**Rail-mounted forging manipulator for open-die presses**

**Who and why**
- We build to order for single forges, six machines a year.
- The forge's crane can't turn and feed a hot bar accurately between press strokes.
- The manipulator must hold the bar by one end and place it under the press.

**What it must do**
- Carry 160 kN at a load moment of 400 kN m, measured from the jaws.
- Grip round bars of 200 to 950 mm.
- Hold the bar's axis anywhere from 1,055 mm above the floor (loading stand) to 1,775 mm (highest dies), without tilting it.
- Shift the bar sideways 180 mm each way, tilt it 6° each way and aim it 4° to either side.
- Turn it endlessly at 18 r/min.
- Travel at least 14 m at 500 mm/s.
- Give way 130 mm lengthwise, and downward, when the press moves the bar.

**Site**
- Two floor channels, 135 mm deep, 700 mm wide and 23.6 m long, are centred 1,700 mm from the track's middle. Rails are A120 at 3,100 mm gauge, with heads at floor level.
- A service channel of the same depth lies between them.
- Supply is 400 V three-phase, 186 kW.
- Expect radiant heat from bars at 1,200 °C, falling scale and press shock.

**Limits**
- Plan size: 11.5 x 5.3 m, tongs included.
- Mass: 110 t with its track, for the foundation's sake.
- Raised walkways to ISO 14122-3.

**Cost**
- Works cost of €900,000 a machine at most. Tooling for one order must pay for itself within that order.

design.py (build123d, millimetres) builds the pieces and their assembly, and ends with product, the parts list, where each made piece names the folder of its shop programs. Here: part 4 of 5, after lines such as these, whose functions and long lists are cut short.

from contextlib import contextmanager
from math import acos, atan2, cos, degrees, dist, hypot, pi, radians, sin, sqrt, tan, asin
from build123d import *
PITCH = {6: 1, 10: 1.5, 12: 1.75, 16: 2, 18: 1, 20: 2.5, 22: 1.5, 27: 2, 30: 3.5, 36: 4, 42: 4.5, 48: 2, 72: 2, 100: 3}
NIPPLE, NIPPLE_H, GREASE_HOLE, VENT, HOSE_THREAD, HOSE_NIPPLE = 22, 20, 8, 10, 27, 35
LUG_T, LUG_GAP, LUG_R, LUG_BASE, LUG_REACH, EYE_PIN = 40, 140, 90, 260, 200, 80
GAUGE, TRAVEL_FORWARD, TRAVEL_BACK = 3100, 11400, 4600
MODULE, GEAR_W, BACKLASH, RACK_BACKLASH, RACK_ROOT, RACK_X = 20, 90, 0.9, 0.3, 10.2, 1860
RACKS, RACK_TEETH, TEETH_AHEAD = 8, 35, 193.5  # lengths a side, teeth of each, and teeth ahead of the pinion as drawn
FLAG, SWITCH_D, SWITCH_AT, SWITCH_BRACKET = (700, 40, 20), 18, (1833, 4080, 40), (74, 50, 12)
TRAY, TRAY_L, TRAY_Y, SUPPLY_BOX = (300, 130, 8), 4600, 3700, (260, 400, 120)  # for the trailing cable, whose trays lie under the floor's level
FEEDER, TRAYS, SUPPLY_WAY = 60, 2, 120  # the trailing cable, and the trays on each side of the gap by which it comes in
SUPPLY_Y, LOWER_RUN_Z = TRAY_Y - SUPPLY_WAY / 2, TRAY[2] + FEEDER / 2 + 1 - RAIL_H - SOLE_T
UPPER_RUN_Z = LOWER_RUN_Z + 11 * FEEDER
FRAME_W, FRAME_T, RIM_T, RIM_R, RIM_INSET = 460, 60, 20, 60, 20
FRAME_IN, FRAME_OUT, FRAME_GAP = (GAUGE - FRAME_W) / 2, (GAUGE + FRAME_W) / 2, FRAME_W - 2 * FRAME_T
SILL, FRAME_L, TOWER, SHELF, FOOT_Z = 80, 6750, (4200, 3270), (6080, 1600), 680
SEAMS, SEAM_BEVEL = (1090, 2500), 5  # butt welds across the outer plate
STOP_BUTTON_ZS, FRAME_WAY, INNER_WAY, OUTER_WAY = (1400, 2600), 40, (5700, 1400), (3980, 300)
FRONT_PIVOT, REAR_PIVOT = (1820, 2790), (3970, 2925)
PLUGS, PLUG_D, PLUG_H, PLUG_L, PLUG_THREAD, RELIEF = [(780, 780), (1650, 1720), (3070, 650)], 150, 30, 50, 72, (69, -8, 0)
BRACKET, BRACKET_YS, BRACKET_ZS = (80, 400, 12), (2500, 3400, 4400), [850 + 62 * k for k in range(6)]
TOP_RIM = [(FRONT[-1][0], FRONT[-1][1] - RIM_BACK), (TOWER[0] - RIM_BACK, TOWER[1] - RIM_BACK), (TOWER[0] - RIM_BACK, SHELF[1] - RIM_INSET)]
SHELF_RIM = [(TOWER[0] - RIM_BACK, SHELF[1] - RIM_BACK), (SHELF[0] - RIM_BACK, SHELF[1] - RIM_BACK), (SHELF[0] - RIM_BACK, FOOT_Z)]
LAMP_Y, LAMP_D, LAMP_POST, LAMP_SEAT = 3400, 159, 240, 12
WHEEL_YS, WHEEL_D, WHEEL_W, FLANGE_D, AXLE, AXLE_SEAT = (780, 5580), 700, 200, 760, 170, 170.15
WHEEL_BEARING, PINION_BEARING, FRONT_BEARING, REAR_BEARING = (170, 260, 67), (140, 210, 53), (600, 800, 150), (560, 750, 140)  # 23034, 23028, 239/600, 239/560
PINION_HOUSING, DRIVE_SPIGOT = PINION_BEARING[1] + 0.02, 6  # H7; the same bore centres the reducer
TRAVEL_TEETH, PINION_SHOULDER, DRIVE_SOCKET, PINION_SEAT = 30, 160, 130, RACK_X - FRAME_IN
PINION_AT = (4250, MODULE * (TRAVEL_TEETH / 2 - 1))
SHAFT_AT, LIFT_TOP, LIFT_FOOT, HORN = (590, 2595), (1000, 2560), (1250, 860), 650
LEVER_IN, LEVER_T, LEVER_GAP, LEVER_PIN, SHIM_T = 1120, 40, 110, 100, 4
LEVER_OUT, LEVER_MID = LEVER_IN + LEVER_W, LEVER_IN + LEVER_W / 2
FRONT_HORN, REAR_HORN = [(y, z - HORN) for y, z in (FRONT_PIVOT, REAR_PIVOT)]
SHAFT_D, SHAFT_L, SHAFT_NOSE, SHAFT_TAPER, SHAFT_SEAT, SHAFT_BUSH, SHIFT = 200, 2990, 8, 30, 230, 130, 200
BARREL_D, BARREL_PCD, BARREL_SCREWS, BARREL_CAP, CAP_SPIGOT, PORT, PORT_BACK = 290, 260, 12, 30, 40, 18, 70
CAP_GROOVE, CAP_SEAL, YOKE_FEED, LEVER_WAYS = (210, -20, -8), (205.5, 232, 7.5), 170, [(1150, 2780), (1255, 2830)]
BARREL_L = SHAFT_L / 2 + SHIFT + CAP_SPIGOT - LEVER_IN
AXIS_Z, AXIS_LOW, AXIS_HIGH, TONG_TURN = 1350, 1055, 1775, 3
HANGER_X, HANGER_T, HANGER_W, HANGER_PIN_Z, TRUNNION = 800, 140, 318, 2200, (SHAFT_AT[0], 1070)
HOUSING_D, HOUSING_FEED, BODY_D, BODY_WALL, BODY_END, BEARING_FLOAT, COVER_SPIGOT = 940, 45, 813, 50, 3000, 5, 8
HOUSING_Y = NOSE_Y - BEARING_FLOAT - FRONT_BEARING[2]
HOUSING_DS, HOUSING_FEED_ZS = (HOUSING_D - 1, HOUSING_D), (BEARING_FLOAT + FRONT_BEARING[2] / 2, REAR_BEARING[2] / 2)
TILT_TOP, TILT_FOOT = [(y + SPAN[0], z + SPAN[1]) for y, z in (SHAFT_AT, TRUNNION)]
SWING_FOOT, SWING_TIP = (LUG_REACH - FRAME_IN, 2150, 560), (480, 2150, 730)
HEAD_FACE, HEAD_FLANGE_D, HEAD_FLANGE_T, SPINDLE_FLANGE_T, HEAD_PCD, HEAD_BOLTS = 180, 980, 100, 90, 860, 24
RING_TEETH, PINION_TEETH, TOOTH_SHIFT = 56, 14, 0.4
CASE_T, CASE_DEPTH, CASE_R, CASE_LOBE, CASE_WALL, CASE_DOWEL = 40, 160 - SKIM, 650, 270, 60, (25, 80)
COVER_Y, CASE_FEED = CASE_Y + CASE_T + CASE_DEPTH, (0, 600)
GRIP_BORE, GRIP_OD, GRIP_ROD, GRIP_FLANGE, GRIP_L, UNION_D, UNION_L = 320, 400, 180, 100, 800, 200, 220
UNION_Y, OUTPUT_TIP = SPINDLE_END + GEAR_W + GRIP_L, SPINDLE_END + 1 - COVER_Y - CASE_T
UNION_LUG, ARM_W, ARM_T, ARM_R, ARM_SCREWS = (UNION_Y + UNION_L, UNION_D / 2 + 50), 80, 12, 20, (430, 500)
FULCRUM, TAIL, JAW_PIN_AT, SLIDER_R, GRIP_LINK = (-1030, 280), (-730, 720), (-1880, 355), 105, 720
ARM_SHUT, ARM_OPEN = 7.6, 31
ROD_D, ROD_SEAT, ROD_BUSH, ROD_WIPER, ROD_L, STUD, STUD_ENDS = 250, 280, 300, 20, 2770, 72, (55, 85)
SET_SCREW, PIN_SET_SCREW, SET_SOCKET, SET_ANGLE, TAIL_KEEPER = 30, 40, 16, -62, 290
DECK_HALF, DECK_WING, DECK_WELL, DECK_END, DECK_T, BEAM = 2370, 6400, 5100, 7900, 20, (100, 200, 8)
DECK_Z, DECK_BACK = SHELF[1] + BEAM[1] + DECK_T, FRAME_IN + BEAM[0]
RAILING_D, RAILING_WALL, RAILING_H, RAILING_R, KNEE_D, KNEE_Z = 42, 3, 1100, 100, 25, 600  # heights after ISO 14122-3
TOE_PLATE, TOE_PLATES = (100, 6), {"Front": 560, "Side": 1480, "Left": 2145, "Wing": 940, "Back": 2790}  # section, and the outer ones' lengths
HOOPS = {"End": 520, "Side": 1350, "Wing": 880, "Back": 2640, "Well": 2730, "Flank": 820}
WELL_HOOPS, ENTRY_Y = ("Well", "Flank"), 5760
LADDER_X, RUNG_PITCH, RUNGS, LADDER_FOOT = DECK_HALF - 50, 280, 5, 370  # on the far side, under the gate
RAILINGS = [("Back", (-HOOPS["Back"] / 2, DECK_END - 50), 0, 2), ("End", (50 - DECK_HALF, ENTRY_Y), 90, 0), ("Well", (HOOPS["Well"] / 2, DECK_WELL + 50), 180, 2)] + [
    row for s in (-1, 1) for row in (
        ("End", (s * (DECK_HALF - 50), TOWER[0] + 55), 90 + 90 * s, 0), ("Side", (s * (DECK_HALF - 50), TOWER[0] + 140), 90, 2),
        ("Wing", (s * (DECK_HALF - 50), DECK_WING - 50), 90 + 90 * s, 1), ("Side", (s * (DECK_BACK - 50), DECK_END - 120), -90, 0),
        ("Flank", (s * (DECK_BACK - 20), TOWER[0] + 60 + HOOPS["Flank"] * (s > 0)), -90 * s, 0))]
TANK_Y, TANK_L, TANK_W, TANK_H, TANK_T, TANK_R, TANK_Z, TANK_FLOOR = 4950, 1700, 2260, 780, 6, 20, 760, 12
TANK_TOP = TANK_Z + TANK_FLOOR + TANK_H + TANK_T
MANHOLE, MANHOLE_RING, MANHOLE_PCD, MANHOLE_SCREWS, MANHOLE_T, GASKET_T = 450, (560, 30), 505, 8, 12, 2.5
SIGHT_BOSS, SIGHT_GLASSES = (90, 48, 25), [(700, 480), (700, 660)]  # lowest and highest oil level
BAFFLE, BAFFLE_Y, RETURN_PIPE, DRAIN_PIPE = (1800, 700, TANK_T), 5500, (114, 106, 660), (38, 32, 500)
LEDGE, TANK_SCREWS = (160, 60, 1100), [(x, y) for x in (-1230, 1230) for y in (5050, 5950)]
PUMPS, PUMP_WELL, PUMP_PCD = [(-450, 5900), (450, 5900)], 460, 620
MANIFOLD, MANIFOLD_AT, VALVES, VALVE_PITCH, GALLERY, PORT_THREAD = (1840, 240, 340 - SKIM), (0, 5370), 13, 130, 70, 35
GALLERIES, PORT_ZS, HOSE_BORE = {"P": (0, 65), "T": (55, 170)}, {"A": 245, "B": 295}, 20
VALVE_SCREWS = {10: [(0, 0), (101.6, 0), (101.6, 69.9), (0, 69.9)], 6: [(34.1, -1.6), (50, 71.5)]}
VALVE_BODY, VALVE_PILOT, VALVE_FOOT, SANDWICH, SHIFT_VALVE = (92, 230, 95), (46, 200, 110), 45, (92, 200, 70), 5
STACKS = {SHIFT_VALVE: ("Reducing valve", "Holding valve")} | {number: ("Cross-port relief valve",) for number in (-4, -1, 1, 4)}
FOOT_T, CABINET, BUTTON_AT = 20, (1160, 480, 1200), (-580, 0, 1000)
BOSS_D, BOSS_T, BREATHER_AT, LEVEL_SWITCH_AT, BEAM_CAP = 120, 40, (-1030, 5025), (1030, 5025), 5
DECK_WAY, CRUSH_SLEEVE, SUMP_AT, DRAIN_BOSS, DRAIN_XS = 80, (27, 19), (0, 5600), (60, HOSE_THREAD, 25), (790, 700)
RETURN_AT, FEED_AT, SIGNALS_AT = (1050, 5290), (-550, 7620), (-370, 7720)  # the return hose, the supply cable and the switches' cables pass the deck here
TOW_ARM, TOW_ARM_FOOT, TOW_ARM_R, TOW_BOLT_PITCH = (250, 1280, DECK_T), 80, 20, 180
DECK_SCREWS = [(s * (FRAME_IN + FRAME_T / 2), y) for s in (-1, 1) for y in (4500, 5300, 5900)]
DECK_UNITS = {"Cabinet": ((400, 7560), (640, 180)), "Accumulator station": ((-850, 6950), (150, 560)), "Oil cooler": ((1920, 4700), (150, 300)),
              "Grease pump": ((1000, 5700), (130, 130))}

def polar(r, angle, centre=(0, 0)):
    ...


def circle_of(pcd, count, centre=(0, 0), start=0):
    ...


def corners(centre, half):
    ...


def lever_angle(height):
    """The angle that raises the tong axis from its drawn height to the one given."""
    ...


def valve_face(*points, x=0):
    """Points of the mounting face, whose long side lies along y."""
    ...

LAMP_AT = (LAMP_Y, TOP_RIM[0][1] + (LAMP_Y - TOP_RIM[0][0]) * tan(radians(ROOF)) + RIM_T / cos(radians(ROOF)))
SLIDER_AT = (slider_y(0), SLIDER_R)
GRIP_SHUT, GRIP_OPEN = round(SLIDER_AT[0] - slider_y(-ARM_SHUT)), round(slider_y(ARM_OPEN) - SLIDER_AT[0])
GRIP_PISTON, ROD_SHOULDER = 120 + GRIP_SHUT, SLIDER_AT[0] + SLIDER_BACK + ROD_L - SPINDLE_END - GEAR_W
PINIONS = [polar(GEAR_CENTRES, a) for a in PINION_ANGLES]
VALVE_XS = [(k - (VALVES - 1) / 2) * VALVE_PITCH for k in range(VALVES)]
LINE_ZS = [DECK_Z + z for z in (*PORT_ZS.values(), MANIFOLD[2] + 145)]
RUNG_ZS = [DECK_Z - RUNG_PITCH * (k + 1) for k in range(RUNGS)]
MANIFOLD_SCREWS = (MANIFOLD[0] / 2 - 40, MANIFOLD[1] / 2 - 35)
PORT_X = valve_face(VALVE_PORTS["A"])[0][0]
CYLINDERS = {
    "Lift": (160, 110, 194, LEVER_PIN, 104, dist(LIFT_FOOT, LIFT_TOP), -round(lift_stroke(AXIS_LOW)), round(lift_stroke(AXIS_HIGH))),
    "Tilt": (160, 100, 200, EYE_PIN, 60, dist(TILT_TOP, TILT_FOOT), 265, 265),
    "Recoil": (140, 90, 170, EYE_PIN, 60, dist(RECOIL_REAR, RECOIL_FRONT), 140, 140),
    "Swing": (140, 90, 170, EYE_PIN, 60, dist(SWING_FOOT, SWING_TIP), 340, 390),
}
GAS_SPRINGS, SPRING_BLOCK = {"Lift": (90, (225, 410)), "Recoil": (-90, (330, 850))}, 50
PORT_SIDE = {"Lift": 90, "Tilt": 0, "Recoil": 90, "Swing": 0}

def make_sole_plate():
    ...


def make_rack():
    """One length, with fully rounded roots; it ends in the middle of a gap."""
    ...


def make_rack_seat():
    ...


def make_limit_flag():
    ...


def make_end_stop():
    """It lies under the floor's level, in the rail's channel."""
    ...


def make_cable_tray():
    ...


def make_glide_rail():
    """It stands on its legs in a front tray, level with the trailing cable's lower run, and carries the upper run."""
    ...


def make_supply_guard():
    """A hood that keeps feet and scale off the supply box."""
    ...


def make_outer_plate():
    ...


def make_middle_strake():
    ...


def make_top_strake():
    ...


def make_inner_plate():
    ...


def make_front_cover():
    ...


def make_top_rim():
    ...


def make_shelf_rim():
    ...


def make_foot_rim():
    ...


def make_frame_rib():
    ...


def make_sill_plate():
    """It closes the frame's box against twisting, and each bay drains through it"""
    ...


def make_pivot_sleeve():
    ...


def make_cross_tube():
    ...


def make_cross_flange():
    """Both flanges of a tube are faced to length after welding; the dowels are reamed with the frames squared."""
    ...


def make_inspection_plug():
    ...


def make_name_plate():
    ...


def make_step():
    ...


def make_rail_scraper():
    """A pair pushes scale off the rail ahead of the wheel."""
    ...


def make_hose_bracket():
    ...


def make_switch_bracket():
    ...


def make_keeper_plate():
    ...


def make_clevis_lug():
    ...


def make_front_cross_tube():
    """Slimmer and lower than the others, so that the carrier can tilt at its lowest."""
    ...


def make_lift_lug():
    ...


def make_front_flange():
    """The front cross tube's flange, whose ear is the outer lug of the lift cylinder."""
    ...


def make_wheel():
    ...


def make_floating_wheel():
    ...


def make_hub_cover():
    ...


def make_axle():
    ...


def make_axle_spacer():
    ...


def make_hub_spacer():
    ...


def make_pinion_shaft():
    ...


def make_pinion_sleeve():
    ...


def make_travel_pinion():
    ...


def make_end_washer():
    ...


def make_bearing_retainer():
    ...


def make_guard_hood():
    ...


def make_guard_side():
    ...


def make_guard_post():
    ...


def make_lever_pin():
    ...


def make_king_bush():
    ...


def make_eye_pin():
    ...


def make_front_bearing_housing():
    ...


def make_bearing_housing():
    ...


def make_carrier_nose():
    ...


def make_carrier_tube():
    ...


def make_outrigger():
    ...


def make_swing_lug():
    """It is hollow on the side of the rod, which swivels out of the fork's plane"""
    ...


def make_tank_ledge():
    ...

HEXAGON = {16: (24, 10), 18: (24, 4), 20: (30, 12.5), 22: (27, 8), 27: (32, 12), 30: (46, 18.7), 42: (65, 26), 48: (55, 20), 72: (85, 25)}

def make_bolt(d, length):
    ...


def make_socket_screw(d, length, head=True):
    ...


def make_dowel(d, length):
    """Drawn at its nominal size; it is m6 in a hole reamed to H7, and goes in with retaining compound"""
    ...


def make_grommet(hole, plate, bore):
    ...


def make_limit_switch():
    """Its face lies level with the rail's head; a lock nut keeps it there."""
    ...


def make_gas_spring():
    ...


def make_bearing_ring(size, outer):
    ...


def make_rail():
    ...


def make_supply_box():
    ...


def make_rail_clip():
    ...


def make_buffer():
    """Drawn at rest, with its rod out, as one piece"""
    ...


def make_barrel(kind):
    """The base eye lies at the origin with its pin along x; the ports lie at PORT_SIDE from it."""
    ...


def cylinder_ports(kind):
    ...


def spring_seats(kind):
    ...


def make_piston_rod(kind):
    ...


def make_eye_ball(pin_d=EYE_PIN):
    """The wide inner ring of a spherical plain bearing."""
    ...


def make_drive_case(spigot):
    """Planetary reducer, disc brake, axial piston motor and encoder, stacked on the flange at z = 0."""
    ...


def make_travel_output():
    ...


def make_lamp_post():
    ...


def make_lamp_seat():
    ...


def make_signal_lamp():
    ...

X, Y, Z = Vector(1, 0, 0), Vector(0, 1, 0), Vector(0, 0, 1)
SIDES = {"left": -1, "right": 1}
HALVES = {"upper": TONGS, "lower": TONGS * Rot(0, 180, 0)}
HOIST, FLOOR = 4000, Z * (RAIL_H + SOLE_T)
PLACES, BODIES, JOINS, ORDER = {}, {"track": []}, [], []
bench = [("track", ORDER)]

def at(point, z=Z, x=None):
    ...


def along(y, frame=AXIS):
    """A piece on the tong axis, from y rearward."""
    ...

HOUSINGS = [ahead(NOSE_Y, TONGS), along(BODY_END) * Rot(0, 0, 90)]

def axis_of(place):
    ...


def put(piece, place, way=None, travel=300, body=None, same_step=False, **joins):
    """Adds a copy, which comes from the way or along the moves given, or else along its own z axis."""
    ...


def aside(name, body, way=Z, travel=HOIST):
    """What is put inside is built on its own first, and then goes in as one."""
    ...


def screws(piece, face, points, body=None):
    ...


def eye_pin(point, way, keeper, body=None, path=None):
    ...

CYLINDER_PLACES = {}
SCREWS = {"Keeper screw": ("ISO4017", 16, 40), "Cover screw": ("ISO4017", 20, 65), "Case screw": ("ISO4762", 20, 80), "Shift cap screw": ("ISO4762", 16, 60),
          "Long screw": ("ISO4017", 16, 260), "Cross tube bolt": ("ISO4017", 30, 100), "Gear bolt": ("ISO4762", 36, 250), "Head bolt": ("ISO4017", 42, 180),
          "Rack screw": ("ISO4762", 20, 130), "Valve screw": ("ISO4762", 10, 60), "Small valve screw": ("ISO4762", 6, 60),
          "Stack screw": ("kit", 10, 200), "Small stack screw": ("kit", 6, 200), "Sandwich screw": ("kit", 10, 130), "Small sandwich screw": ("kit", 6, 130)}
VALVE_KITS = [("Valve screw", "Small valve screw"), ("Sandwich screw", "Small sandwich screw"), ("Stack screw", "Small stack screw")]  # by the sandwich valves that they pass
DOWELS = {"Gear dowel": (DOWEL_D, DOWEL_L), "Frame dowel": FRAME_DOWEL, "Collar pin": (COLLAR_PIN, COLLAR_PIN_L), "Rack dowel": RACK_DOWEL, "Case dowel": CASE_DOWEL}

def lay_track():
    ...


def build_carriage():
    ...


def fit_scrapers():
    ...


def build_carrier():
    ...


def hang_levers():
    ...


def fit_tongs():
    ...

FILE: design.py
def weld_tank():
    middle, under = (0, TANK_Y + TANK_L / 2, TANK_Z + TANK_FLOOR), TANK_TOP - TANK_T
    drains = [(s * x, BREATHER_AT[1]) for s in SIDES.values() for x in DRAIN_XS]
    floor = put("Tank floor", Pos(0, 0, TANK_Z))
    walls = [put("Tank wall", at(middle, Z, X * s), travel=900, weld=floor) for s in SIDES.values()]
    JOINS.append([*walls, "weld"])
    put("Tank baffle", at(((TANK_W - BAFFLE[0]) / 2, BAFFLE_Y, middle[2] + BAFFLE[1] / 2), -Y, X), Z, 900, weld=[floor, walls[0]])
    with aside("tank lid", "carriage", Z, 900):
        lid = put("Tank lid", Pos(0, 0, under))
        put("Return pipe", Pos(*RETURN_AT, under - RETURN_PIPE[2]), -Z, weld=lid)
        for centre in drains:
            put("Drain pipe", Pos(*centre, TANK_TOP - DRAIN_PIPE[2]), -Z, weld=lid)
    JOINS.extend([lid, wall, "weld"] for wall in walls)
    for fitting, centre in (("Hose adapter", RETURN_AT), ("Breather", BREATHER_AT), ("Level switch", LEVEL_SWITCH_AT)):
        put("Tank boss", Pos(*centre, TANK_TOP), weld=lid)
        put(fitting, Pos(*centre, TANK_TOP + BOSS_T), travel=500)
    sump = at((*SUMP_AT, TANK_Z), -Z)
    put("Tank boss", sump, weld=floor)
    put("Gallery plug", sump * Pos(0, 0, BOSS_T))
    for centre in drains:
        put("Drain boss", Pos(*centre, TANK_TOP), weld=lid)
        put("Hose nipple", Pos(*centre, TANK_TOP + DRAIN_BOSS[2]))
    for wall, s in zip(walls, SIDES.values()):
        face = at(middle, Z, X * s) * at(Y * (TANK_L / 2 + TANK_T), Y, -X)
        ring = face * Pos(0, TANK_H / 2)
        put("Manhole ring", ring, weld=wall)
        put("Cover gasket", ring * Pos(0, 0, MANHOLE_RING[1]))
        put("Cleaning cover", ring * Pos(0, 0, MANHOLE_RING[1] + GASKET_T))
        screws("Keeper screw", ring * Pos(0, 0, MANHOLE_RING[1] + GASKET_T + MANHOLE_T), circle_of(MANHOLE_PCD, MANHOLE_SCREWS))
        for x, z in SIGHT_GLASSES:
            put("Sight boss", face * Pos(-x, z), weld=wall)
            put("Sight glass", face * Pos(-x, z, SIGHT_BOSS[2]))


def railing(kind, start, angle, posts, deck):
    foot, span = Pos(*start, DECK_Z) * Rot(0, 0, angle), HOOPS[kind]
    with aside(f"railing {len(PLACES.get(kind + ' hoop', [])) + 1}, {kind.lower()}", "carriage", Z, 1200):
        knee = put(f"{kind} knee rail", foot * at((0, 0, KNEE_Z), X, Z))
        uprights = [put("Railing post", foot * Pos(span * (k + 1) / (posts + 1), 0), Plane(foot).x_dir, span, weld=knee) for k in range(posts)]
        uprights.append(put(f"{kind} hoop", foot, travel=1200, weld=[knee, *uprights]))
    JOINS.extend([upright, deck, "weld"] for upright in uprights)
    if kind in WELL_HOOPS:
        put(f"{kind} toe plate", foot * at((span / 2, RAILING_D / 2, TOE_PLATE[0] / 2), Y, X), Z, weld=deck)
    return uprights[-1]


def weld_deck():
    z, half = SHELF[1] + BEAM[1] / 2, BEAM[0] / 2
    ties = [put("Cross beam", at((-FRAME_IN, y, z), X, Y), Z) for y in (DECK_WELL + half, DECK_WING - half, DECK_END - half)]
    beams = []
    for s in SIDES.values():
        long = put("Long beam", at((s * (FRAME_IN + half), TOWER[0] + BEAM[0], z), Y, X * s), Z, weld=ties)
        for x, y in DECK_SCREWS:
            if s * x > 0:
                put("Crush sleeve", Pos(x, y, SHELF[1]), weld=long)
        front = put("Front beam", at((s * FRAME_IN, TOWER[0] + half, z), X * s, Y), Z, weld=long)
        wing = put("Wing beam", at((s * DECK_BACK, DECK_WING - half, z), X * s, Y), Z, weld=long)
        beams += [long, front, wing, put("Edge beam", at((s * (DECK_HALF - half), TOWER[0] + BEAM[0], z), Y, X), Z, weld=[front, wing])]
        put("Beam cap", at((s * (FRAME_IN + half), DECK_END, z), Y, X), weld=long)
        for x, y, way, end in ((DECK_HALF, TOWER[0] + half, s, front), (FRAME_IN, TOWER[0] + half, -s, front), (DECK_HALF, DECK_WING - half, s, wing)):
            put("Beam cap", at((s * x, y, z), X * way, Y), weld=end)
    deck = put("Deck plate", Pos(0, 0, DECK_Z - DECK_T), weld=ties + beams)
    hoops = {row[1]: railing(*row, deck) for row in RAILINGS}
    edge = 50 - RAILING_D / 2  # the outer toe plates stand against the posts' outer side, and meet at the corners
    toes = [("Side", (DECK_HALF - edge, 4968), X), ("Left", (edge - DECK_HALF, 5300), -X), ("Back", (0, DECK_END - edge), Y)]
    for s in SIDES.values():
        toes += [("Front", (s * 2060, TOWER[0] + 5 + edge), -Y), ("Wing", (s * 1870, DECK_WING - edge), Y), ("Side", (s * (DECK_BACK - edge), 7124), X * s)]
    for kind, middle, out in toes:
        put(f"{kind} toe plate", at((*middle, DECK_Z + TOE_PLATE[0] / 2), out, Z.cross(out)), Z, weld=deck)
    post = (DECK_HALF - 50, DECK_WING - 50)
    put("Gate", at((*post, DECK_Z), Z, -Y), -X, weld=hoops[post])
    stiles = [put("Ladder stile", Pos(LADDER_X, ENTRY_Y + y, 0), -Z, weld=beams[-1]) for y in (0, HOOPS["End"])]
    for z in RUNG_ZS:
        put("Ladder rung", at((LADDER_X, ENTRY_Y, z), Y), travel=600, weld=stiles)
    put("Tow arm", at((FEED_AT[0], DECK_END, UPPER_RUN_Z), Y, -X), weld=ties[-1])


def fit_power_unit():
    bench.append(("carriage", ORDER))
    with aside("tank", "carriage"):
        weld_tank()
    screws("Keeper screw", Pos(0, 0, TANK_Z + TANK_FLOOR), TANK_SCREWS)
    collars = [put("Pump collar", Pos(*centre, TANK_TOP)) for centre in PUMPS]
    with aside("deck", "carriage"):
        weld_deck()
        block = Pos(*MANIFOLD_AT, DECK_Z)
        put("Manifold", block)
        screws("Keeper screw", block * at((0, 0, -DECK_T), -Z, X), corners((0, 0), MANIFOLD_SCREWS))
    screws("Long screw", Pos(0, 0, DECK_Z), DECK_SCREWS)
    for s, gallery in zip(SIDES.values(), GALLERIES.values()):
        for piece, end in (("Hose adapter", s), ("Gallery plug", -s)):
            put(piece, block * at((end * MANIFOLD[0] / 2, *gallery), X * end), travel=100)
    for x in VALVE_XS:
        for z in PORT_ZS.values():
            put("Hose nipple", block * at((x + PORT_X, -MANIFOLD[1] / 2, z), -Y), [Y * -25, Z * HOIST])
        face, stack = block * Pos(x, 0, MANIFOLD[2]), STACKS.get(round(x / VALVE_PITCH), ())
        for piece in stack:
            put(piece, face)
            face *= Pos(0, 0, SANDWICH[2])
        put("Valve", face)
        for piece, points in zip(VALVE_KITS[len(stack)], VALVE_SCREWS.values()):
            screws(piece, face * Pos(0, 0, VALVE_FOOT), valve_face(*points))
    feet = Pos(0, 0, DECK_Z + FOOT_T)
    for centre in (RETURN_AT, FEED_AT, SIGNALS_AT):
        put("Grommet", Pos(*centre, DECK_Z), travel=50)
    put("Grommet", at((FEED_AT[0], DECK_END + TOW_ARM[2], UPPER_RUN_Z), Y), travel=50)
    for centre, collar in zip(PUMPS, collars):
        put("Pump set", Pos(*centre, DECK_Z), travel=HOIST, press=collar)  # the rubber is stretched round the bell housing
        screws("Keeper screw", feet, circle_of(PUMP_PCD, 4, centre, 45))
    for name, (centre, half) in DECK_UNITS.items():
        put(name, Pos(*centre, DECK_Z), travel=HOIST)
        screws("Keeper screw", feet, corners(centre, half))
    for s in SIDES.values():
        for path, z in zip((SHELF_RIM, TOP_RIM), STOP_BUTTON_ZS):
            put("Emergency stop button", at((s * GAUGE / 2, path[-1][0] + RIM_T, z), Y), travel=25)
    put("Emergency stop button", Pos(*DECK_UNITS["Cabinet"][0], DECK_Z) * at(BUTTON_AT, -X))
    bench.pop()


lay_track()
with aside("carriage", "carriage"):
    build_carriage()
fit_scrapers()
with aside("carrier", "carrier"):
    build_carrier()
eye_pin(SWING_TIP, -Y, Z, "carrier", [Z * 20, X * 60 - Y * 200, Z * HOIST])
hang_levers()
fit_tongs()
fit_power_unit()

# ======== Materials and bought units
GREEN, ORANGE, YELLOW, DARK, STEEL = "#35704a paint", "#e07a2e paint", "#f0c010 paint", "dark grey paint", "steel"
S235, S355, ALLOY, BRONZE = "mild steel S235", "structural steel S355", "alloy steel 42CrMo4", "phosphor bronze"
HARD_BRONZE = "bronze CuAl10"
MADE = [
    (S355, DARK, "Sole plate, End stop, Rack seat, Limit flag, Rail scraper, Cable tray, Stop plate, Lock bar, Pin bar, Manifold, Hub cover"),
    (S355, STEEL, "Pinion sleeve, Tail spacer, Axle spacer, Hub spacer, End washer, Distance sleeve, Set collar, Thrust plate, Lever shim"),
    (S355, YELLOW, "Front cover"),
    (S355, GREEN, "Inner plate, Outer plate, Middle strake, Top strake, Top rim, Shelf rim, Foot rim, Frame rib, Sill plate, Pivot sleeve, Pivot cap, Cross tube, "
                  "Front cross tube, Cross flange, Front flange, Lift lug, Clevis lug, Keeper plate, Inspection plug, Bearing retainer, Tank ledge, Step, Front lever inner, "
                  "Front lever outer, Rear lever inner, Rear lever outer, Torque tube, Tilt arm, Lever hub, Lever web, Synchronising link, Shift barrel, Shift cap, "
                  "Shaft collar, Yoke tube, Yoke head, Yoke ear, Yoke gusset, Yoke strap, Hanger, Hanger lug, Hanger brace, Hanger web, Brace rib, Front bearing housing, "
                  "Bearing housing, Carrier nose, Carrier tube, Outrigger, Swing lug, Bearing cover, Gear case wall, Gear case rim, Gear case cover"),
    (S235, GREEN, "Guard hood, Guard side, Guard post, Hose bracket, Switch bracket, Torque arm, Lamp post, Lamp seat, Long beam, Cross beam, Front beam, Wing beam, "
                  "Edge beam, Deck plate, Beam cap, Tank floor, Tank wall, Tank lid, Tank boss, Drain boss, Sight boss, Manhole ring, Cleaning cover, Crush sleeve, Tow arm"),
    (S235, STEEL, "Tank baffle, Return pipe, Drain pipe, Glide rail"),
    (S235, YELLOW, "End hoop, Side hoop, Wing hoop, Back hoop, Well hoop, Flank hoop, End knee rail, Side knee rail, Wing knee rail, Back knee rail, Well knee rail, "
                   "Flank knee rail, Railing post, Well toe plate, Flank toe plate, Front toe plate, Side toe plate, Left toe plate, Wing toe plate, Back toe plate, "
                   "Ladder stile, Ladder rung, Supply guard"),
    ("stainless steel 304", "stainless steel", "Name plate"),
    ("steel C45", STEEL, "Rack"),
    (ALLOY, STEEL, "Wheel, Floating wheel, Pinion shaft, Travel pinion, Pivot pin, Lever pin, Eye pin, Hanger pin, Upper king pin, Lower king pin, "
                   "Ring gear, Rotation pinion, Slider, Slider pin, Tail pin, Fulcrum pin, Jaw pin"),
    (ALLOY, "chrome", "Cross shaft, Grip rod"),
    (ALLOY, DARK, "Grip link"),
    (ALLOY, GREEN, "Cardan ring, Axle, Trunnion pin"),
    (ALLOY, ORANGE, "Spindle, Tong head, Tong arm"),
    (ALLOY, "#9a9890 paint", "Jaw"),
    (BRONZE, "bronze", "Lever bush, Link bush, Shaft bush, Barrel bush, Seal sleeve, Trunnion bush, King bush, Fulcrum bush"),
    (HARD_BRONZE, "bronze", "Rod bush"),
]
PIECES = {name: {"folder": name.lower().replace(" ", "_"), "material": material, "finish": finish} for material, finish, names in MADE for name in names.split(", ")}


def thread(male, d, start, end):
    ends = [z if isinstance(z, (tuple, Vector)) else (0, 0, z) for z in (start, end)]
    return {"male": male, "d": d, "pitch": PITCH[d], "from": ends[0], "to": ends[1]}


def buy(what, finish, kilograms, material="steel", threads=None):
    """kilograms: the mass of each of the unit's pieces."""
    for name, kg in kilograms.items():
        PIECES[name] = {"bought": what, "finish": finish, "material": material, "grams": round(1000 * kg), "threads": (threads or {}).get(name, [])}


PIECES["Inspection plug"]["threads"] = [thread(True, PLUG_THREAD, RELIEF[1], -PLUG_L)]
for name, above in (("Outer plate", False), ("Middle strake", True)):
    PIECES[name]["threads"] = [thread(False, PLUG_THREAD, (*p, 0), (*p, FRAME_T)) for p in PLUGS if (p[1] > SEAMS[0]) == above]
for name, (standard, d, length) in SCREWS.items():
    if d <= 20 and standard != "kit":
        PIECES[name] = {"bought": f"{standard} M{d}x{length}"}
    else:
        kind = {"ISO4017": "hexagon bolt", "ISO4762": "socket cap screw", "kit": "socket cap screw of the valve stack's bolt kit,"}[standard]
        buy(f"{kind} M{d}x{length} 10.9", "blackened steel", {name: 6.2e-6 * d**2 * (length + 1.7 * d)}, threads={name: [thread(True, d, 0, -length)]})
PIECES["Set screw"] = {"bought": f"ISO4026 M16x{SET_SCREW}"}
PIECES["Pin set screw"] = {"bought": f"ISO4026 M16x{PIN_SET_SCREW}"}
for name, (d, length) in DOWELS.items():
    PIECES[name] = {"bought": f"ISO2338 {d}x{length}"}
buy(f"stud M{STUD}x2x{sum(STUD_ENDS)} 10.9", "blackened steel", {"Slider stud": 4.4}, threads={"Slider stud": [thread(True, STUD, 0, end) for end in (-STUD_ENDS[0], STUD_ENDS[1])]})
buy("screw plug DIN 910 M48x2", GREEN, {"Screw plug": 0.7}, threads={"Screw plug": [thread(True, 48, 0, -30)]})
buy("screw plug M72x2 with sealing ring", STEEL, {"Gallery plug": 2}, threads={"Gallery plug": [thread(True, 72, 0, -30)]})
buy("hose adapter M72x2 for DN 50", STEEL, {"Hose adapter": 1.3}, threads={"Hose adapter": [thread(True, 72, 0, -30)]})
buy("filler and breather filter M72x2", "black plastic", {"Breather": 0.6}, "PA6", {"Breather": [thread(True, 72, 0, -30)]})
for name, d in (("Grease nipple", NIPPLE), ("Spindle grease nipple", HOSE_THREAD)):
    buy(f"grease nipple with taper adapter M{d}x{PITCH[d]}", STEEL, {name: 0.07}, threads={name: [thread(True, d, 0, -10)]})
buy("hose nipple for DN 20, taper thread M27x2", STEEL, {"Hose nipple": 0.17}, threads={"Hose nipple": [thread(True, HOSE_THREAD, 0, -16)]})
buy("rubber grommet 80 x 60 for 20 plate", "black rubber", {"Grommet": 0.1}, "rubber NBR")
buy("rubber grommet 40 x 26 for 60 plate", "black rubber", {"Frame grommet": 0.07}, "rubber NBR")
buy("flat gasket NBR 560x450x3 for a cleaning cover", "black rubber", {"Cover gasket": 0.3}, "rubber NBR")
buy("oil sight glass M48x2 with sealing ring", "brass", {"Sight glass": 0.3}, "brass C360", {"Sight glass": [thread(True, 48, 0, -20)]})
buy("oil level and temperature switch 24 V, M72x2", STEEL, {"Level switch": 2.5}, threads={"Level switch": [thread(True, 72, 0, -30)]})
buy("inductive limit switch 24 V, M18x1, range 8, with lock nut", STEEL, {"Limit switch": 0.08}, threads={"Limit switch": [thread(True, SWITCH_D, 0, -SWITCH_AT[2])]})
buy("self-closing safety gate with weld-on hinge, 600 wide", YELLOW, {"Gate": 7})
buy("graphite-plugged bush 150x170x80 of high-tensile bronze, 100 MPa, 300 C", "bronze", {"Tong bush": 3}, "bronze")
buy("graphite-plugged bush 200x230x60 of high-tensile bronze, 100 MPa, 300 C", "bronze", {"Tail bush": 4.5}, "bronze")
buy("rubber tank collar for a bell housing of 440", "black rubber", {"Pump collar": 0.8}, "rubber NBR")
buy("crane rail DIN 536 A120", "blackened steel", {"Rail": 1147})
buy("steel terminal box 400 V 400 A, the supply connector", "light grey paint", {"Supply box": 14})
buy("weld-on rail clip for A120", DARK, {"Rail clip": 2})
buy("hydraulic end buffer, stroke 200, 28 kJ, M48x2", "blackened steel", {"Buffer": 20}, threads={"Buffer": [thread(True, 48, 0, -60)]})
buy("sealed spherical roller bearing 23034, 170x260x67", STEEL, {"Wheel bearing inner ring": 6, "Wheel bearing outer ring": 7})
buy("sealed spherical roller bearing 23028, 140x210x53", STEEL, {"Pinion bearing inner ring": 3, "Pinion bearing outer ring": 3.5})
buy("spherical roller bearing 239/600, 600x800x150", STEEL, {"Front spindle bearing inner ring": 105, "Front spindle bearing outer ring": 110})
buy("spherical roller bearing 239/560, 560x750x140", STEEL, {"Spindle bearing inner ring": 85, "Spindle bearing outer ring": 90})
buy("split rotary shaft seal FKM 650x690x20", "black rubber", {"Front shaft seal": 2}, "rubber FKM")
buy("rotary shaft seal FKM 560x610x25", "black rubber", {"Rear shaft seal": 1.8}, "rubber FKM")
buy("static seal NBR with back-up ring, bore 230, groove 210 x 12", "black rubber", {"Cap seal": 0.1}, "rubber NBR")
buy("hydraulic rod seal NBR 200x225x20 with back-up ring", "black rubber", {"Rod seal": 0.2}, "rubber NBR")
buy("wiper seal NBR 200x215x12 in a steel case", "black rubber", {"Shaft wiper": 0.1}, "rubber NBR")
buy("wiper seal FKM 250x280x20 with a metal scraper", "black rubber", {"Rod wiper": 0.5}, "rubber FKM")
buy("in-cylinder draw-wire encoder 24 V, M20", STEEL, {"Shift encoder": 0.6}, threads={"Shift encoder": [thread(True, 20, 0, -25)]})
buy("bleed plug M20 with sealing ring", STEEL, {"Bleed plug": 0.13}, threads={"Bleed plug": [thread(True, 20, 0, -25)]})
buy("hydraulic piston motor 125 cm3 with planetary reducer 50:1, 18000 N m at the output, with brake and absolute encoder", DARK, {"Travel drive case": 225, "Travel drive output": 15})
buy("hydraulic piston motor 125 cm3 with planetary reducer 16:1, 5860 N m at the output, with brake and absolute encoder", DARK, {"Rotation drive case": 200, "Rotation drive output": 40},
    threads={"Rotation drive output": [thread(False, 16, OUTPUT_TIP, OUTPUT_TIP + 35)]})
for kind, (barrel, rod) in {"Lift": (215, 105), "Tilt": (150, 85), "Recoil": (115, 45), "Swing": (95, 70)}.items():
    bore, rod_d, _, pin_d, *_, inward, outward = CYLINDERS[kind]
    parts = {f"{kind} cylinder barrel": barrel, f"{kind} cylinder rod": rod, f"{kind} cylinder eye ball": 4 if pin_d == EYE_PIN else 8}
    valves = "load-holding valve" + ", two accumulator blocks with shut-off" * (kind in GAS_SPRINGS)
    buy(f"mill-type hydraulic cylinder, bore {bore}, rod {rod_d}, stroke {inward + outward}, 250 bar, with maintenance-free spherical eyes for pins of {pin_d}, {valves} and linear encoder",
        "chrome", parts, threads={f"{kind} cylinder barrel": [thread(False, 48, seat.origin, seat.offset(-30).origin) for seat in spring_seats(kind)]})
    PIECES[f"{kind} cylinder barrel"]["finish"] = GREEN
buy("diaphragm accumulator 3.5 l, 330 bar, M48x2", DARK, {"Suspension accumulator": 14}, threads={"Suspension accumulator": [thread(True, 48, 0, -25)]})
buy(f"hydraulic cylinder, bore {GRIP_BORE}, rod {GRIP_ROD}, stroke {GRIP_SHUT + GRIP_OPEN}, 250 bar, with check valve and linear encoder", DARK,
    {"Grip cylinder barrel": 550, "Grip cylinder rod": 230},
    threads={"Grip cylinder barrel": [thread(False, 48, GRIP_L, GRIP_L - 45)], "Grip cylinder rod": [thread(True, 100, ROD_SHOULDER, ROD_SHOULDER - 110)]})
buy("two-way rotary union 250 bar with slip ring and absolute encoder", STEEL, {"Rotary union rotor": 15, "Rotary union housing": 30},
    threads={"Rotary union rotor": [thread(True, 48, 0, -35)], "Rotary union housing": [thread(False, 16, (0, UNION_LUG[1], UNION_L), (0, UNION_LUG[1], UNION_L - 40))]})
buy("pump set: motor 400 V 75 kW with axial piston pump 125 cm3", "#3a5f8a paint", {"Pump set": 720})
buy("servo-proportional valve ISO 4401-07, 350 bar, 24 V 40 W, with its O-rings and axis controller", "blackened steel", {"Valve": 13})
buy("sandwich pressure-reducing valve ISO 4401-07, in P, set to 105 bar", "blackened steel", {"Reducing valve": 9})
buy("sandwich twin load-holding valve ISO 4401-07 with port reliefs set to 132 bar", "blackened steel", {"Holding valve": 10})
buy("sandwich cross-port relief valve ISO 4401-07, A to B and B to A, with make-up checks from T, set to 250 bar", "blackened steel", {"Cross-port relief valve": 10})
buy("control cabinet IP54 400 V with main switch, fuses, PLC, valve amplifiers, starters, 24 V supply and safety relay", "light grey paint", {"Cabinet": 320},
    threads={"Cabinet": [thread(False, 20, BUTTON_AT, Vector(BUTTON_AT) + X * 30)]})
buy("emergency stop button, two channels, 24 V", "red plastic", {"Emergency stop button": 0.1}, "PA6", {"Emergency stop button": [thread(True, 20, 0, -20)]})
buy("accumulator station, four bladders of 32 l, 330 bar, with safety block", DARK, {"Accumulator station": 560})
buy("oil cooler with fan, circulating pump and filter, 400 V 22 kW", DARK, {"Oil cooler": 220})
buy("grease pump 400 V 370 W with reservoir", "light grey paint", {"Grease pump": 35})
buy("signal lamp 24 V 5 W", "white plastic", {"Signal lamp": 0.8}, "PC", {"Signal lamp": [thread(True, 20, 0, -20)]})

# ======== Joints
JOINTS, LOOPS, COUPLES = [], [], []
RECOIL, SWING, JAW_SWIVEL = 5.7, 5, (-9.8, 28.5)


def joint(name, kind, on, moves, point, axis, limits=None, **more):
    JOINTS.append({"name": name, "type": kind, "on": on, "moves": moves, "at": Vector(point) + FLOOR, "axis": axis, **({"range": limits} if limits else {}), **more})


def loop(first, second, point, axis=X, **more):
    LOOPS.append({"between": [first, second], "at": Vector(point) + FLOOR, "axis": axis, **more})


def spot(place, *point):
    return (place * Pos(*point)).position


joint("travel", "slide", "track", "carriage", (0, WHEEL_YS[0], 0), -Y, [-TRAVEL_BACK, TRAVEL_FORWARD], lifts_off=True)  # its weight keeps it on the rails
joint("lift", "hinge", "carriage", "front lever", (0, *FRONT_PIVOT), -X, [round(lever_angle(AXIS_LOW), 1), round(lever_angle(AXIS_HIGH), 1)])
joint("side shift", "slide", "front lever", "cross shaft", (0, *SHAFT_AT), X, [-SHIFT, SHIFT])
joint("hanger swing", "hinge", "cross shaft", "hangers", (0, *SHAFT_AT), X)
joint("recoil", "hinge", "hangers", "cardan ring", (0, *TRUNNION), X, [-RECOIL, RECOIL])
joint("side swing", "hinge", "cardan ring", "carrier", (0, TRUNNION[0], AXIS_Z), Z, [-SWING, SWING])
joint("rotation", "hinge", "carrier", "spindle", (0, HOUSING_Y, AXIS_Z), Y)
joint("grip", "slide", "spindle", "grip rod", (0, HEAD_FACE, AXIS_Z), Y, [-GRIP_SHUT, GRIP_OPEN], after={f"{name} jaw": -ARM_SHUT for name in HALVES})
joint("rear lever", "hinge", "carriage", "rear lever", (0, *REAR_PIVOT), -X)
for name, half in HALVES.items():
    axis = Plane(half).x_dir
    joint(f"{name} arm", "hinge", "spindle", f"{name} arm", spot(half, 0, *FULCRUM), axis)
    joint(f"{name} grip links", "hinge", "grip rod", f"{name} grip links", spot(half, 0, *SLIDER_AT), axis)
    joint(f"{name} jaw", "hinge", f"{name} arm", f"{name} jaw", spot(half, 0, *JAW_PIN_AT), axis, JAW_SWIVEL, holds_by="load")
    loop(f"{name} grip links", f"{name} arm", spot(half, 0, *TAIL), axis)
# The tongs' tilt of 7 degrees each way is given as the left cylinder's stroke
# Lift, shift and tilt combine over their whole ranges; with swing and recoil added, the controller keeps the carrier off frames, links and floor
for name, place in CYLINDER_PLACES.items():
    kind = name.split()[-1].title()
    base, tip = {"Lift": ("carriage", "front lever"), "Tilt": ("rear lever", "carrier"), "Recoil": ("carrier", "hangers"), "Swing": ("carriage", "carrier")}[kind]
    *_, length, inward, outward = CYLINDERS[kind]
    joint(f"{name} barrel", "hinge" if kind == "Lift" else "ball", base, f"{name} barrel", place.position, X if kind == "Lift" else axis_of(place))
    joint("tilt" if name == "left tilt" else f"{name} stroke", "slide", f"{name} barrel", f"{name} rod", spot(place, 0, 0, cylinder_ports(kind)[1]), axis_of(place),
          [-inward, outward] if name == "left tilt" else None)
    loop(f"{name} rod", tip, spot(place, 0, 0, length), Plane(place).x_dir, **({} if kind == "Lift" else {"type": "ball"}))

# Wheels and pinions run over every length of rail and rack; each couple names the one under it as drawn
for k, (side, s) in enumerate(SIDES.items(), 1):
    joint(f"{side} link", "hinge", "front lever", f"{side} link", (s * LEVER_MID, *FRONT_HORN), X)
    loop(f"{side} link", "rear lever", (s * LEVER_MID, *REAR_HORN))
    for j, (end, y) in enumerate(zip(("front", "rear"), WHEEL_YS)):
        name = f"{side} {end} wheel"
        joint(name, "hinge", "carriage", name, (s * GAUGE / 2, y, WHEEL_D / 2), X)
        COUPLES.append({"follows": name, "drive": "travel", "ratio": degrees(2 / WHEEL_D), "friction": True, "between": [f"{'Wheel' if s < 0 else 'Floating wheel'}-{j + 1}", f"Rail-{2 * k}"]})
    name = f"{side} travel pinion"
    joint(name, "hinge", "carriage", name, (s * GAUGE / 2, *PINION_AT), X)
    COUPLES.append({"follows": name, "drive": "travel", "ratio": degrees(2 / MODULE / TRAVEL_TEETH), "between": [f"Travel pinion-{k}", f"Rack-{RACKS * (k - 1) + int(TEETH_AHEAD // RACK_TEETH) + 1}"]})
    name = f"{side} rotation pinion"
    joint(name, "hinge", "carrier", name, spot(along(COVER_Y), *PINIONS[k - 1]), Y)
    COUPLES.append({"follows": name, "drive": "rotation", "ratio": -RING_TEETH / PINION_TEETH, "between": [f"Rotation pinion-{k}", "Ring gear-1"]})

STOPS = [{"joint": "travel", "at": TRAVEL_FORWARD, "between": ["Outer plate-1", "Buffer-1"]}, {"joint": "travel", "at": -TRAVEL_BACK, "between": ["Outer plate-1", "Buffer-2"]},
         *[{"joint": "side shift", "at": s * SHIFT, "between": ["Cross shaft-1", f"Shift cap-{k}"]} for k, s in enumerate(SIDES.values(), 1)],
         *[{"joint": "tilt", "at": end, "between": ["Tilt cylinder rod-1", "Tilt cylinder barrel-1"]} for end in (-CYLINDERS["Tilt"][-2], CYLINDERS["Tilt"][-1])],
         *[{"joint": "grip", "at": end, "between": ["Grip cylinder rod-1", "Grip cylinder barrel-1"]} for end in (-GRIP_SHUT, GRIP_OPEN)]]

# Rated at 21 MPa and peak at 25 MPa; the side shift's valve stack reduces this to 10.5 and relieves at 13.2 MPa.
# Every axis but side swing and grip has a left and a right cylinder or motor: "by" names the left one, the ratings are the pair's
DRIVES = [
    {"joint": "travel", "by": ["Travel drive case-1", "Travel drive output-1"], "rated": 120e3, "peak": 145e3, "speed": 500, "brake": True},
    {"joint": "lift", "by": ["Lift cylinder barrel-1", "Lift cylinder rod-1"], "rated": 660e3, "peak": 785e3, "speed": 3.7, "brake": True},
    {"joint": "side shift", "by": ["Shift barrel-1", "Cross shaft-1"], "rated": 330e3, "peak": 415e3, "speed": 60, "brake": True},
    {"joint": "recoil", "by": ["Recoil cylinder barrel-1", "Recoil cylinder rod-1"], "rated": 230e3, "peak": 275e3, "speed": 19, "brake": True},
    {"joint": "tilt", "by": ["Tilt cylinder barrel-1", "Tilt cylinder rod-1"], "rated": 840e3, "peak": 1000e3, "speed": 56, "brake": True},
    {"joint": "side swing", "by": ["Swing cylinder barrel-1", "Swing cylinder rod-1"], "rated": 290e3, "peak": 345e3, "speed": 2, "brake": True},
    {"joint": "rotation", "by": ["Rotation drive case-1", "Rotation drive output-1"], "rated": 47e3, "peak": 56e3, "speed": 108, "brake": True},
    {"joint": "grip", "by": ["Grip cylinder barrel-1", "Grip cylinder rod-1"], "rated": 1680e3, "peak": 2000e3, "speed": 60, "brake": True},
]

# ======== Hoses and cables
# 400 V 3~, 330 A: supply box -> trailing cable -> main switch and fuses in the cabinet -> contactors for the two pump motors
#   (135 A each), the cooler (42 A) and the grease pump (1 A); each cable carries its earth core.
# 24 V, 40 A: supply in the cabinet -> safety relay -> bus cable along the 13 valves (1.7 A each); signal lamp (0.2 A).
# Each cylinder's and motor's encoder reports to the axis controller on its own valve, by a cable beside its two hoses.
# 21 MPa with relief at 25, 370 l/min: pumps -> accumulator station -> manifold -> cooler -> tank. A motor's working pressure lifts its brake.
# Cross-port reliefs hold each motor's two lines to 25 MPa when its valve shuts at speed, or the press drags the bar along.
# Five stop buttons (cabinet, and each side frame at floor and deck height) lie in one two-channel circuit to the safety relay:
#   it drops the contactors and centres the valves, so brakes and holding valves shut.
# Two limit switches meet flags 500 before the buffers, where the safety relay allows only creep speed; the level switch stops the pumps.
# Lines end on the skin of their units; hose ends, plugs, glands and the clamps along the way aren't drawn
CABLES = []
HOSE, PUMP_HOSE, MAIN_HOSE, DRAIN_HOSE, GREASE_LINE, SIGNAL, VALVE_BUS, MOTOR_CABLE = 28, 44, 60, 22, 6, 8, 14, 32
FINISHES = {SIGNAL: "green plastic", MOTOR_CABLE: "grey plastic"}


def line(d, *points):
    """A hose or cable through corners (body, x, y, z), each of which is rounded."""
    spots = [Vector(*p[1:]) + FLOOR for p in points]
    legs = [b - a for a, b in zip(spots, spots[1:])]
    ways = [leg.normalized() for leg in legs]
    room = [leg.length * (0.9 if k in (0, len(legs) - 1) else 0.48) for k, leg in enumerate(legs)]
    through = [[points[0][0], spots[0], ways[0]]]
    for k in range(1, len(legs)):
        back = min(room[k - 1], room[k], max(5 * d, 140))
        through += [[points[k][0], spots[k] - ways[k - 1] * back, ways[k - 1]], [points[k][0], spots[k] + ways[k] * back, ways[k]]]
    CABLES.append({"d": d, "finish": FINISHES.get(d, "black rubber"), "through": through + [[points[-1][0], spots[-1], ways[-1]]]})


def on(body, *points):
    return [(body, *p) for p in points]


def line_start(number, k):
    """x and z of line k of a valve (two hoses, then the encoder's cable); valves count from the middle."""
    return number * VALVE_PITCH + PORT_X * (k < 2), LINE_ZS[k] + SANDWICH[2] * len(STACKS.get(number, ())) * (k == 2)


def from_valve(number, k, y, *points):
    """The line leaves forward and first turns at y."""
    x, z = line_start(number, k)
    start = MANIFOLD_AT[1] - (VALVE_PILOT[1] / 2 if k == 2 else MANIFOLD[1] / 2 + HOSE_NIPPLE)
    line(SIGNAL if k == 2 else HOSE, *on("carriage", (x, start, z), (x, y, z)), *points)


def into_cylinder(name, k, lead=170):
    kind = name.split()[-1].title()
    base, head = cylinder_ports(kind)
    skin, z = CYLINDERS[kind][2] / 2 + 35 * (k < 2), (base, head, base + 100)[k]
    return on(f"{name} barrel", *[spot(CYLINDER_PLACES[name], *polar(r, PORT_SIDE[kind]), z) for r in (skin + lead, skin)])


def lay_axis_lines():
    wall = FRAME_IN - BRACKET[0] / 2
    for k, z in enumerate(LINE_ZS):
        for side, s in SIDES.items():
            y, low = 5060 - 45 * k, BRACKET_ZS[k]
            from_valve(6 * s, k, y, *on("carriage", (s * wall, y, z), (s * wall, y, low), (s * wall, 1900, low), (s * wall, 1750, 1600)), *into_cylinder(f"{side} lift", k))
            y, low = 4880 - 45 * k, 800 + 45 * k
            x, port, top = ((620, 50, 95), (620, -50, 95), (545, 0, 40))[k]
            from_valve(4 * s, k, y, *on("carriage", (line_start(4 * s, k)[0], y, low), *[(s * x, PINION_AT[0] + port, h) for h in (low, PINION_AT[1] + top)]))
            y, high = 5000 + 45 * k, 2640 + 45 * k
            tail = into_cylinder(f"{side} tilt", k, 150 + 45 * k)
            x = tail[0][1]
            from_valve(3 * s, k, y, *on("carriage", (line_start(3 * s, k)[0], y, high + 250), (x, 4400, high + 250)), (f"{side} tilt barrel", x, TILT_TOP[0] + 150, high), *tail)
            x = s * (60 + 45 * k)
            from_valve(2 * s, k, y, *on("carriage", (line_start(2 * s, k)[0], y, high + 350)),
                       *on("carrier", (x, 4200, 2750), (x, 3600, 2200), (x, 2400, 2200)), *into_cylinder(f"{side} recoil", k, 300))
            x, port, top = ((-50, 700, 95), (50, 700, 95), (0, 775, 40))[k]
            x, port = s * (PINIONS[0][0] + x), COVER_Y + CASE_T + port
            from_valve(s, k, y, *on("carriage", (line_start(s, k)[0], y, high + 100)), *on("carrier", (x, port, high), (x, port, AXIS_Z + PINIONS[0][1] + top)))
        y, low = 4920 - 45 * k, BRACKET_ZS[k + 3]
        tail = into_cylinder("swing", k, 130 + 45 * k)
        from_valve(-5, k, y, *on("carriage", (-wall, y, z), (-wall, y, low), (-wall, tail[0][2], low)), *tail)
        union = [[(x, UNION_Y + 80, AXIS_Z - 300), (x, UNION_Y + 80, AXIS_Z), (x / 3, UNION_Y + 80, AXIS_Z)] for x in (-1.5 * UNION_D, 1.5 * UNION_D)]
        union.append([(0, UNION_Y + UNION_L + y, AXIS_Z) for y in (200, 70)])
        from_valve(0, k, 4830 - 45 * k, ("carriage", union[k][0][0] / 3, 4830, 900), *on("carrier", *union[k]))
        s, (y, h) = (-1, 1, 1)[k], LEVER_WAYS[k == 2]
        x, end = s * (LEVER_IN - 150), LEVER_IN + BARREL_L
        tail = [(s * (end - PORT_BACK), SHAFT_AT[0] + BARREL_D / 2 + lead, SHAFT_AT[1]) for lead in (200, HOSE_NIPPLE)]
        if k == 2:
            tail = [(end + BARREL_CAP + 35, SHAFT_AT[0] + lead, SHAFT_AT[1]) for lead in (350, 30)]
        from_valve(SHIFT_VALVE, k, 5000 + 45 * k, *on("carriage", (line_start(SHIFT_VALVE, k)[0], 5000 + 45 * k, h - 100), (x, 4800, h - 100), (x, REAR_PIVOT[0], h - 100)),
                   *on("front lever", (x, FRONT_PIVOT[0], h - 100), (x, y, h), (s * (LEVER_OUT + 200), y, h), *tail))


def lay_supply_lines():
    (cx, cy), (ax, ay), (ox, oy), (gx, gy) = [centre for centre, _ in DECK_UNITS.values()]
    end, (_, my), z = MANIFOLD[0] / 2 + HEXAGON[72][1], MANIFOLD_AT, DECK_Z
    left = cx - CABINET[0] / 2
    (py, pz), (ty, tz) = GALLERIES.values()

    def deck(d, *points):
        line(d, *on("carriage", *points))

    def from_cabinet(d, k, *points):
        """Five lanes run forward on the deck, beside the doors' swing."""
        x, y = left - 180 - 40 * k, cy - 210 + 40 * k
        deck(d, (left, y, z + 40), (x, y, z + 40), (x, 6750, z + 40), *points)

    for k, ((x, y), s) in enumerate(zip(PUMPS, SIDES.values())):
        port = ay - 380 + 260 * k
        deck(PUMP_HOSE, (x - s * 300, y, z + FOOT_T), (x - s * 300, y, z + 185), (s * 40, y + 400, z + 185), (-400, port, z + 110), (ax + 80, port, z + 110))
        from_cabinet(MOTOR_CABLE, 4 - 4 * k, (x, y + 560, z + 40), (x, y + 560, z + 520), (x, y + 370, z + 520))
    deck(MAIN_HOSE, (ax, ay - 510, z + 80), (ax, ay - 700, z + 80), (-1200, 5900, z + pz), (-1200, my + py, z + pz), (-end, my + py, z + pz))
    deck(MAIN_HOSE, (end, my + ty, z + tz), (ox, my + ty, z + tz), (ox, oy + 350, z + tz))
    deck(MAIN_HOSE, (ox, oy + 350, z + 300), (ox, RETURN_AT[1], z + 300), (*RETURN_AT, z + 310), (*RETURN_AT, TANK_TOP + BOSS_T + HEXAGON[72][1]))
    from_cabinet(12, 1, (40, 6300, z + 40), (40, 5540, z + 40), (gx - 200, 5540, z + 40), (gx - 200, gy, z + 60), (gx - 95, gy, z + 60))
    from_cabinet(18, 2, (0, 6300, z + 40), (0, 5515, z + 40), (ox + 270, 5515, z + 40), (ox + 270, oy + 400, z + 440), (ox + 270, oy + 100, z + 440))
    plugs, side = [(x, my + 80, line_start(round(x / VALVE_PITCH), 2)[1]) for x in VALVE_XS], X * (VALVE_PILOT[0] / 2)
    from_cabinet(VALVE_BUS, 3, (-40, 6300, z + 40), (-40, 5520, z + 40), (-900, 5520, z + 40), (-900, 5520, plugs[0][2]), (-900, *plugs[0][1:]), Vector(plugs[0]) - side)
    back = my + VALVE_PILOT[1] / 2
    for (x0, _, z0), (x1, _, z1) in zip(plugs, plugs[1:]):  # the bus loops from valve to valve behind them
        deck(VALVE_BUS, (x0, back, z0 + 15), (x0, back + 80, z0 + 15), (x1, back + 80, z1 - 15), (x1, back, z1 - 15))
    lamp, lane = LAMP_AT[1] + LAMP_POST + LAMP_SEAT + 20, 80 - GAUGE / 2
    deck(SIGNAL, (left, cy + 225, z + 40), (-1290, cy + 225, z + 40), (-1290, 5600, z + 40), (lane, 5200, z + 40), (lane, TOWER[0] + 25, z + 40),
         (lane, TOWER[0] + 25, TOWER[1] + 40), (-GAUGE / 2, LAMP_Y + 400, TOWER[1] + 40), (-GAUGE / 2, LAMP_Y + 200, lamp), (-GAUGE / 2, LAMP_Y + 70, lamp))
    bend = FEED_AT[1] + TRAVEL_BACK / 2 + 700
    line(FEEDER, *on("track", (FEED_AT[0] - TRAY[0] / 2, SUPPLY_Y, LOWER_RUN_Z), (FEED_AT[0], TRAY_Y, LOWER_RUN_Z), (FEED_AT[0], bend, LOWER_RUN_Z)),
         *on("carriage", (FEED_AT[0], bend, UPPER_RUN_Z), (*FEED_AT, UPPER_RUN_Z), (*FEED_AT, z + 750), (left, FEED_AT[1], z + 750)))


def lay_switch_lines():
    """From the cabinet down through the deck, along the tank, and on inside the side frames."""
    left, (y, z) = DECK_UNITS["Cabinet"][0][0] - CABINET[0] / 2, INNER_WAY
    lanes = iter(circle_of(36, 5, SIGNALS_AT))

    def under_deck(s, height, *points):
        lane = next(lanes)
        line(SIGNAL, *on("carriage", (left, lane[1], DECK_Z + 200), (*lane, DECK_Z + 200), (*lane, height), (s * 1190, 6900, height), *points))

    for s in SIDES.values():
        x, switch = s * GAUGE / 2, (s * SWITCH_AT[0], SWITCH_AT[1])
        low, high = [Vector(x, path[-1][0], height) for path, height in zip((SHELF_RIM, TOP_RIM), STOP_BUTTON_ZS)]
        under_deck(s, z + 5, (s * 1190, y, z + 5), (x, y, z + 5), low - Z * 5)
        line(SIGNAL, *on("carriage", low + Z * 5, low + Z * 100 - Y * 300, (x, high.Y - 150, low.Z + 100), high - Y * 150, high))
        under_deck(s, z - 5, (s * 1190, y, z - 5), (x, y, z - 5), (x, OUTER_WAY[0], z - 5), (x, *OUTER_WAY), (switch[0], *OUTER_WAY),
                   (switch[0], OUTER_WAY[0], OUTER_WAY[1] - 80), (*switch, 160), (*switch, SWITCH_AT[2] + 35))
    top = TANK_TOP + BOSS_T + 50
    under_deck(1, z + 100, (1190, LEVEL_SWITCH_AT[1], z + 100), (1190, LEVEL_SWITCH_AT[1], top), (LEVEL_SWITCH_AT[0] + 30, LEVEL_SWITCH_AT[1], top))


def lay_service_lines():
    y, top, motor = BREATHER_AT[1], TANK_TOP + DRAIN_BOSS[2] + HOSE_NIPPLE, (COVER_Y + CASE_T + 560, AXIS_Z + PINIONS[0][1])
    for s in SIDES.values():  # the motors' case drains
        x = s * DRAIN_XS[0]
        line(DRAIN_HOSE, *on("carriage", (x, y, top), (x, y, top + 150), (x, 4700, top + 150), (x, 4700, 750), (x, PINION_AT[0], 750), (x, PINION_AT[0], PINION_AT[1] + 90)))
        x = s * DRAIN_XS[1]
        line(DRAIN_HOSE, *on("carriage", (x, y, top), (x, y, top + 150), (x, 4750, top + 150), (x, 4600, 1100)),
             *on("carrier", (s * 850, 4100, 1200), (s * 850, *motor), (s * (PINIONS[0][0] + 90), *motor)))
    (gx, gy), _ = DECK_UNITS["Grease pump"]
    for place, middle, lane in zip(HOUSINGS, HOUSING_FEED_ZS, (-25, 25)):  # grease to the spindle's bearings; the front line passes inside the cardan ring
        tip = HOUSING_D / 2 + NIPPLE_H
        way = [(640, -1700), (483, -1300), (483, 30), (600, 30), (600, middle), (tip, middle)] if lane < 0 else [(700, middle), (tip, middle)]
        line(GREASE_LINE, *on("carriage", *[(gx + lane, y, z) for y, z in ((gy - 95, DECK_Z + 100), (gy - 180, DECK_Z + 100), (gy - 180, 3150), (4800, 3150))]),
             *on("carrier", (300 + lane, 4500, 2350), (300 + lane, BODY_END - 450 * (lane < 0), 2200), *[spot(place, *polar(r, HOUSING_FEED), z) for r, z in way]))


lay_axis_lines()
lay_service_lines()
lay_supply_lines()
lay_switch_lines()


def copies(name, shape):
    return [Pos(FLOOR) * place * shape for place in PLACES[name]]


def make_screw(name):
    standard, d, length = SCREWS[name]
    return make_bolt(d, length) if standard == "ISO4017" else make_socket_screw(d, length)


if __name__ == "__main__":
    assembly = Compound(children=[
        *copies("Sole plate", make_sole_plate()),  # Sole plate
        *copies("Rail", make_rail()),  # Rail
        *copies("Rail clip", make_rail_clip()),  # Rail clip
        *copies("Rack", make_rack()),  # Rack
        *copies("Rack seat", make_rack_seat()),  # Rack seat
        *copies("Rack screw", make_screw("Rack screw")),  # Rack screw
        *copies("Rack dowel", make_dowel(*DOWELS["Rack dowel"])),  # Rack dowel
        *copies("Limit flag", make_limit_flag()),  # Limit flag
        *copies("End stop", make_end_stop()),  # End stop
        *copies("Buffer", make_buffer()),  # Buffer
        *copies("Cable tray", make_cable_tray()),  # Cable tray
        *copies("Glide rail", make_glide_rail()),  # Glide rail
        *copies("Supply box", make_supply_box()),  # Supply box
        *copies("Supply guard", make_supply_guard()),  # Supply guard
        *copies("Inner plate", make_inner_plate()),  # Inner plate
        *copies("Pivot sleeve", make_pivot_sleeve()),  # Pivot sleeve
        *copies("Sill plate", make_sill_plate()),  # Sill plate
        *copies("Frame rib", make_frame_rib()),  # Frame rib
        *copies("Top rim", make_top_rim()),  # Top rim
        *copies("Shelf rim", make_shelf_rim()),  # Shelf rim
        *copies("Foot rim", make_foot_rim()),  # Foot rim
        *copies("Outer plate", make_outer_plate()),  # Outer plate
        *copies("Middle strake", make_middle_strake()),  # Middle strake
        *copies("Top strake", make_top_strake()),  # Top strake
        *copies("Front cover", make_front_cover()),  # Front cover
        *copies("Hose bracket", make_hose_bracket()),  # Hose bracket
        *copies("Tank ledge", make_tank_ledge()),  # Tank ledge
        *copies("Step", make_step()),  # Step
        *copies("Guard post", make_guard_post()),  # Guard post
        *copies("Name plate", make_name_plate()),  # Name plate
        *copies("Clevis lug", make_clevis_lug()),  # Clevis lug
        *copies("Lamp post", make_lamp_post()),  # Lamp post
        *copies("Lamp seat", make_lamp_seat()),  # Lamp seat
        *copies("Signal lamp", make_signal_lamp()),  # Signal lamp
        *copies("Inspection plug", make_inspection_plug()),  # Inspection plug
        *copies("Screw plug", make_bolt(48, 30)),  # Screw plug
        *copies("Switch bracket", make_switch_bracket()),  # Switch bracket
        *copies("Limit switch", make_limit_switch()),  # Limit switch
        *copies("Frame grommet", make_grommet(FRAME_WAY, FRAME_T, 26)),  # Frame grommet
        *copies("Wheel", make_wheel()),  # Wheel
        *copies("Floating wheel", make_floating_wheel()),  # Floating wheel
        *copies("Hub spacer", make_hub_spacer()),  # Hub spacer
        *copies("Wheel bearing inner ring", make_bearing_ring(WHEEL_BEARING, outer=False)),  # Wheel bearing inner ring
        *copies("Wheel bearing outer ring", make_bearing_ring(WHEEL_BEARING, outer=True)),  # Wheel bearing outer ring
        *copies("Hub cover", make_hub_cover()),  # Hub cover
        *copies("Keeper screw", make_screw("Keeper screw")),  # Keeper screw
        *copies("Axle spacer", make_axle_spacer()),  # Axle spacer
        *copies("Axle", make_axle()),  # Axle
        *copies("Keeper plate", make_keeper_plate()),  # Keeper plate
        *copies("Pinion shaft", make_pinion_shaft()),  # Pinion shaft
        *copies("Pinion bearing inner ring", make_bearing_ring(PINION_BEARING, outer=False)),  # Pinion bearing inner ring
        *copies("Pinion bearing outer ring", make_bearing_ring(PINION_BEARING, outer=True)),  # Pinion bearing outer ring
        *copies("Bearing retainer", make_bearing_retainer()),  # Bearing retainer
        *copies("Pinion sleeve", make_pinion_sleeve()),  # Pinion sleeve
        *copies("Travel pinion", make_travel_pinion()),  # Travel pinion
        *copies("End washer", make_end_washer()),  # End washer
        *copies("Travel drive case", make_drive_case(DRIVE_SPIGOT)),  # Travel drive case
        *copies("Travel drive output", make_travel_output()),  # Travel drive output
        *copies("Case screw", make_screw("Case screw")),  # Case screw
        *copies("Guard side", make_guard_side()),  # Guard side
        *copies("Guard hood", make_guard_hood()),  # Guard hood
        *copies("Front cross tube", make_front_cross_tube()),  # Front cross tube
        *copies("Lift lug", make_lift_lug()),  # Lift lug
        *copies("Front flange", make_front_flange()),  # Front flange
        *copies("Cross tube", make_cross_tube()),  # Cross tube
        *copies("Cross flange", make_cross_flange()),  # Cross flange
        *copies("Cross tube bolt", make_screw("Cross tube bolt")),  # Cross tube bolt
        *copies("Frame dowel", make_dowel(*DOWELS["Frame dowel"])),  # Frame dowel
        *copies("Lift cylinder barrel", make_barrel("Lift")),  # Lift cylinder barrel
        *copies("Lift cylinder rod", make_piston_rod("Lift")),  # Lift cylinder rod
        *copies("Lift cylinder eye ball", make_eye_ball(LEVER_PIN)),  # Lift cylinder eye ball
        *copies("Suspension accumulator", make_gas_spring()),  # Suspension accumulator
        *copies("Lever pin", make_lever_pin()),  # Lever pin
        *copies("Swing cylinder barrel", make_barrel("Swing")),  # Swing cylinder barrel
        *copies("Swing cylinder rod", make_piston_rod("Swing")),  # Swing cylinder rod
        *copies("Swing cylinder eye ball", make_eye_ball()),  # Swing cylinder eye ball
        *copies("Eye pin", make_eye_pin()),  # Eye pin
        *copies("Rail scraper", make_rail_scraper()),  # Rail scraper
        *copies("Carrier tube", make_carrier_tube()),  # Carrier tube
        *copies("Outrigger", make_outrigger()),  # Outrigger
        *copies("Carrier nose", make_carrier_nose()),  # Carrier nose
        *copies("Front bearing housing", make_front_bearing_housing()),  # Front bearing housing
        *copies("Bearing housing", make_bearing_housing()),  # Bearing housing
        *copies("Swing lug", make_swing_lug()),  # Swing lug
        *copies("King bush", make_king_bush()),  # King bush
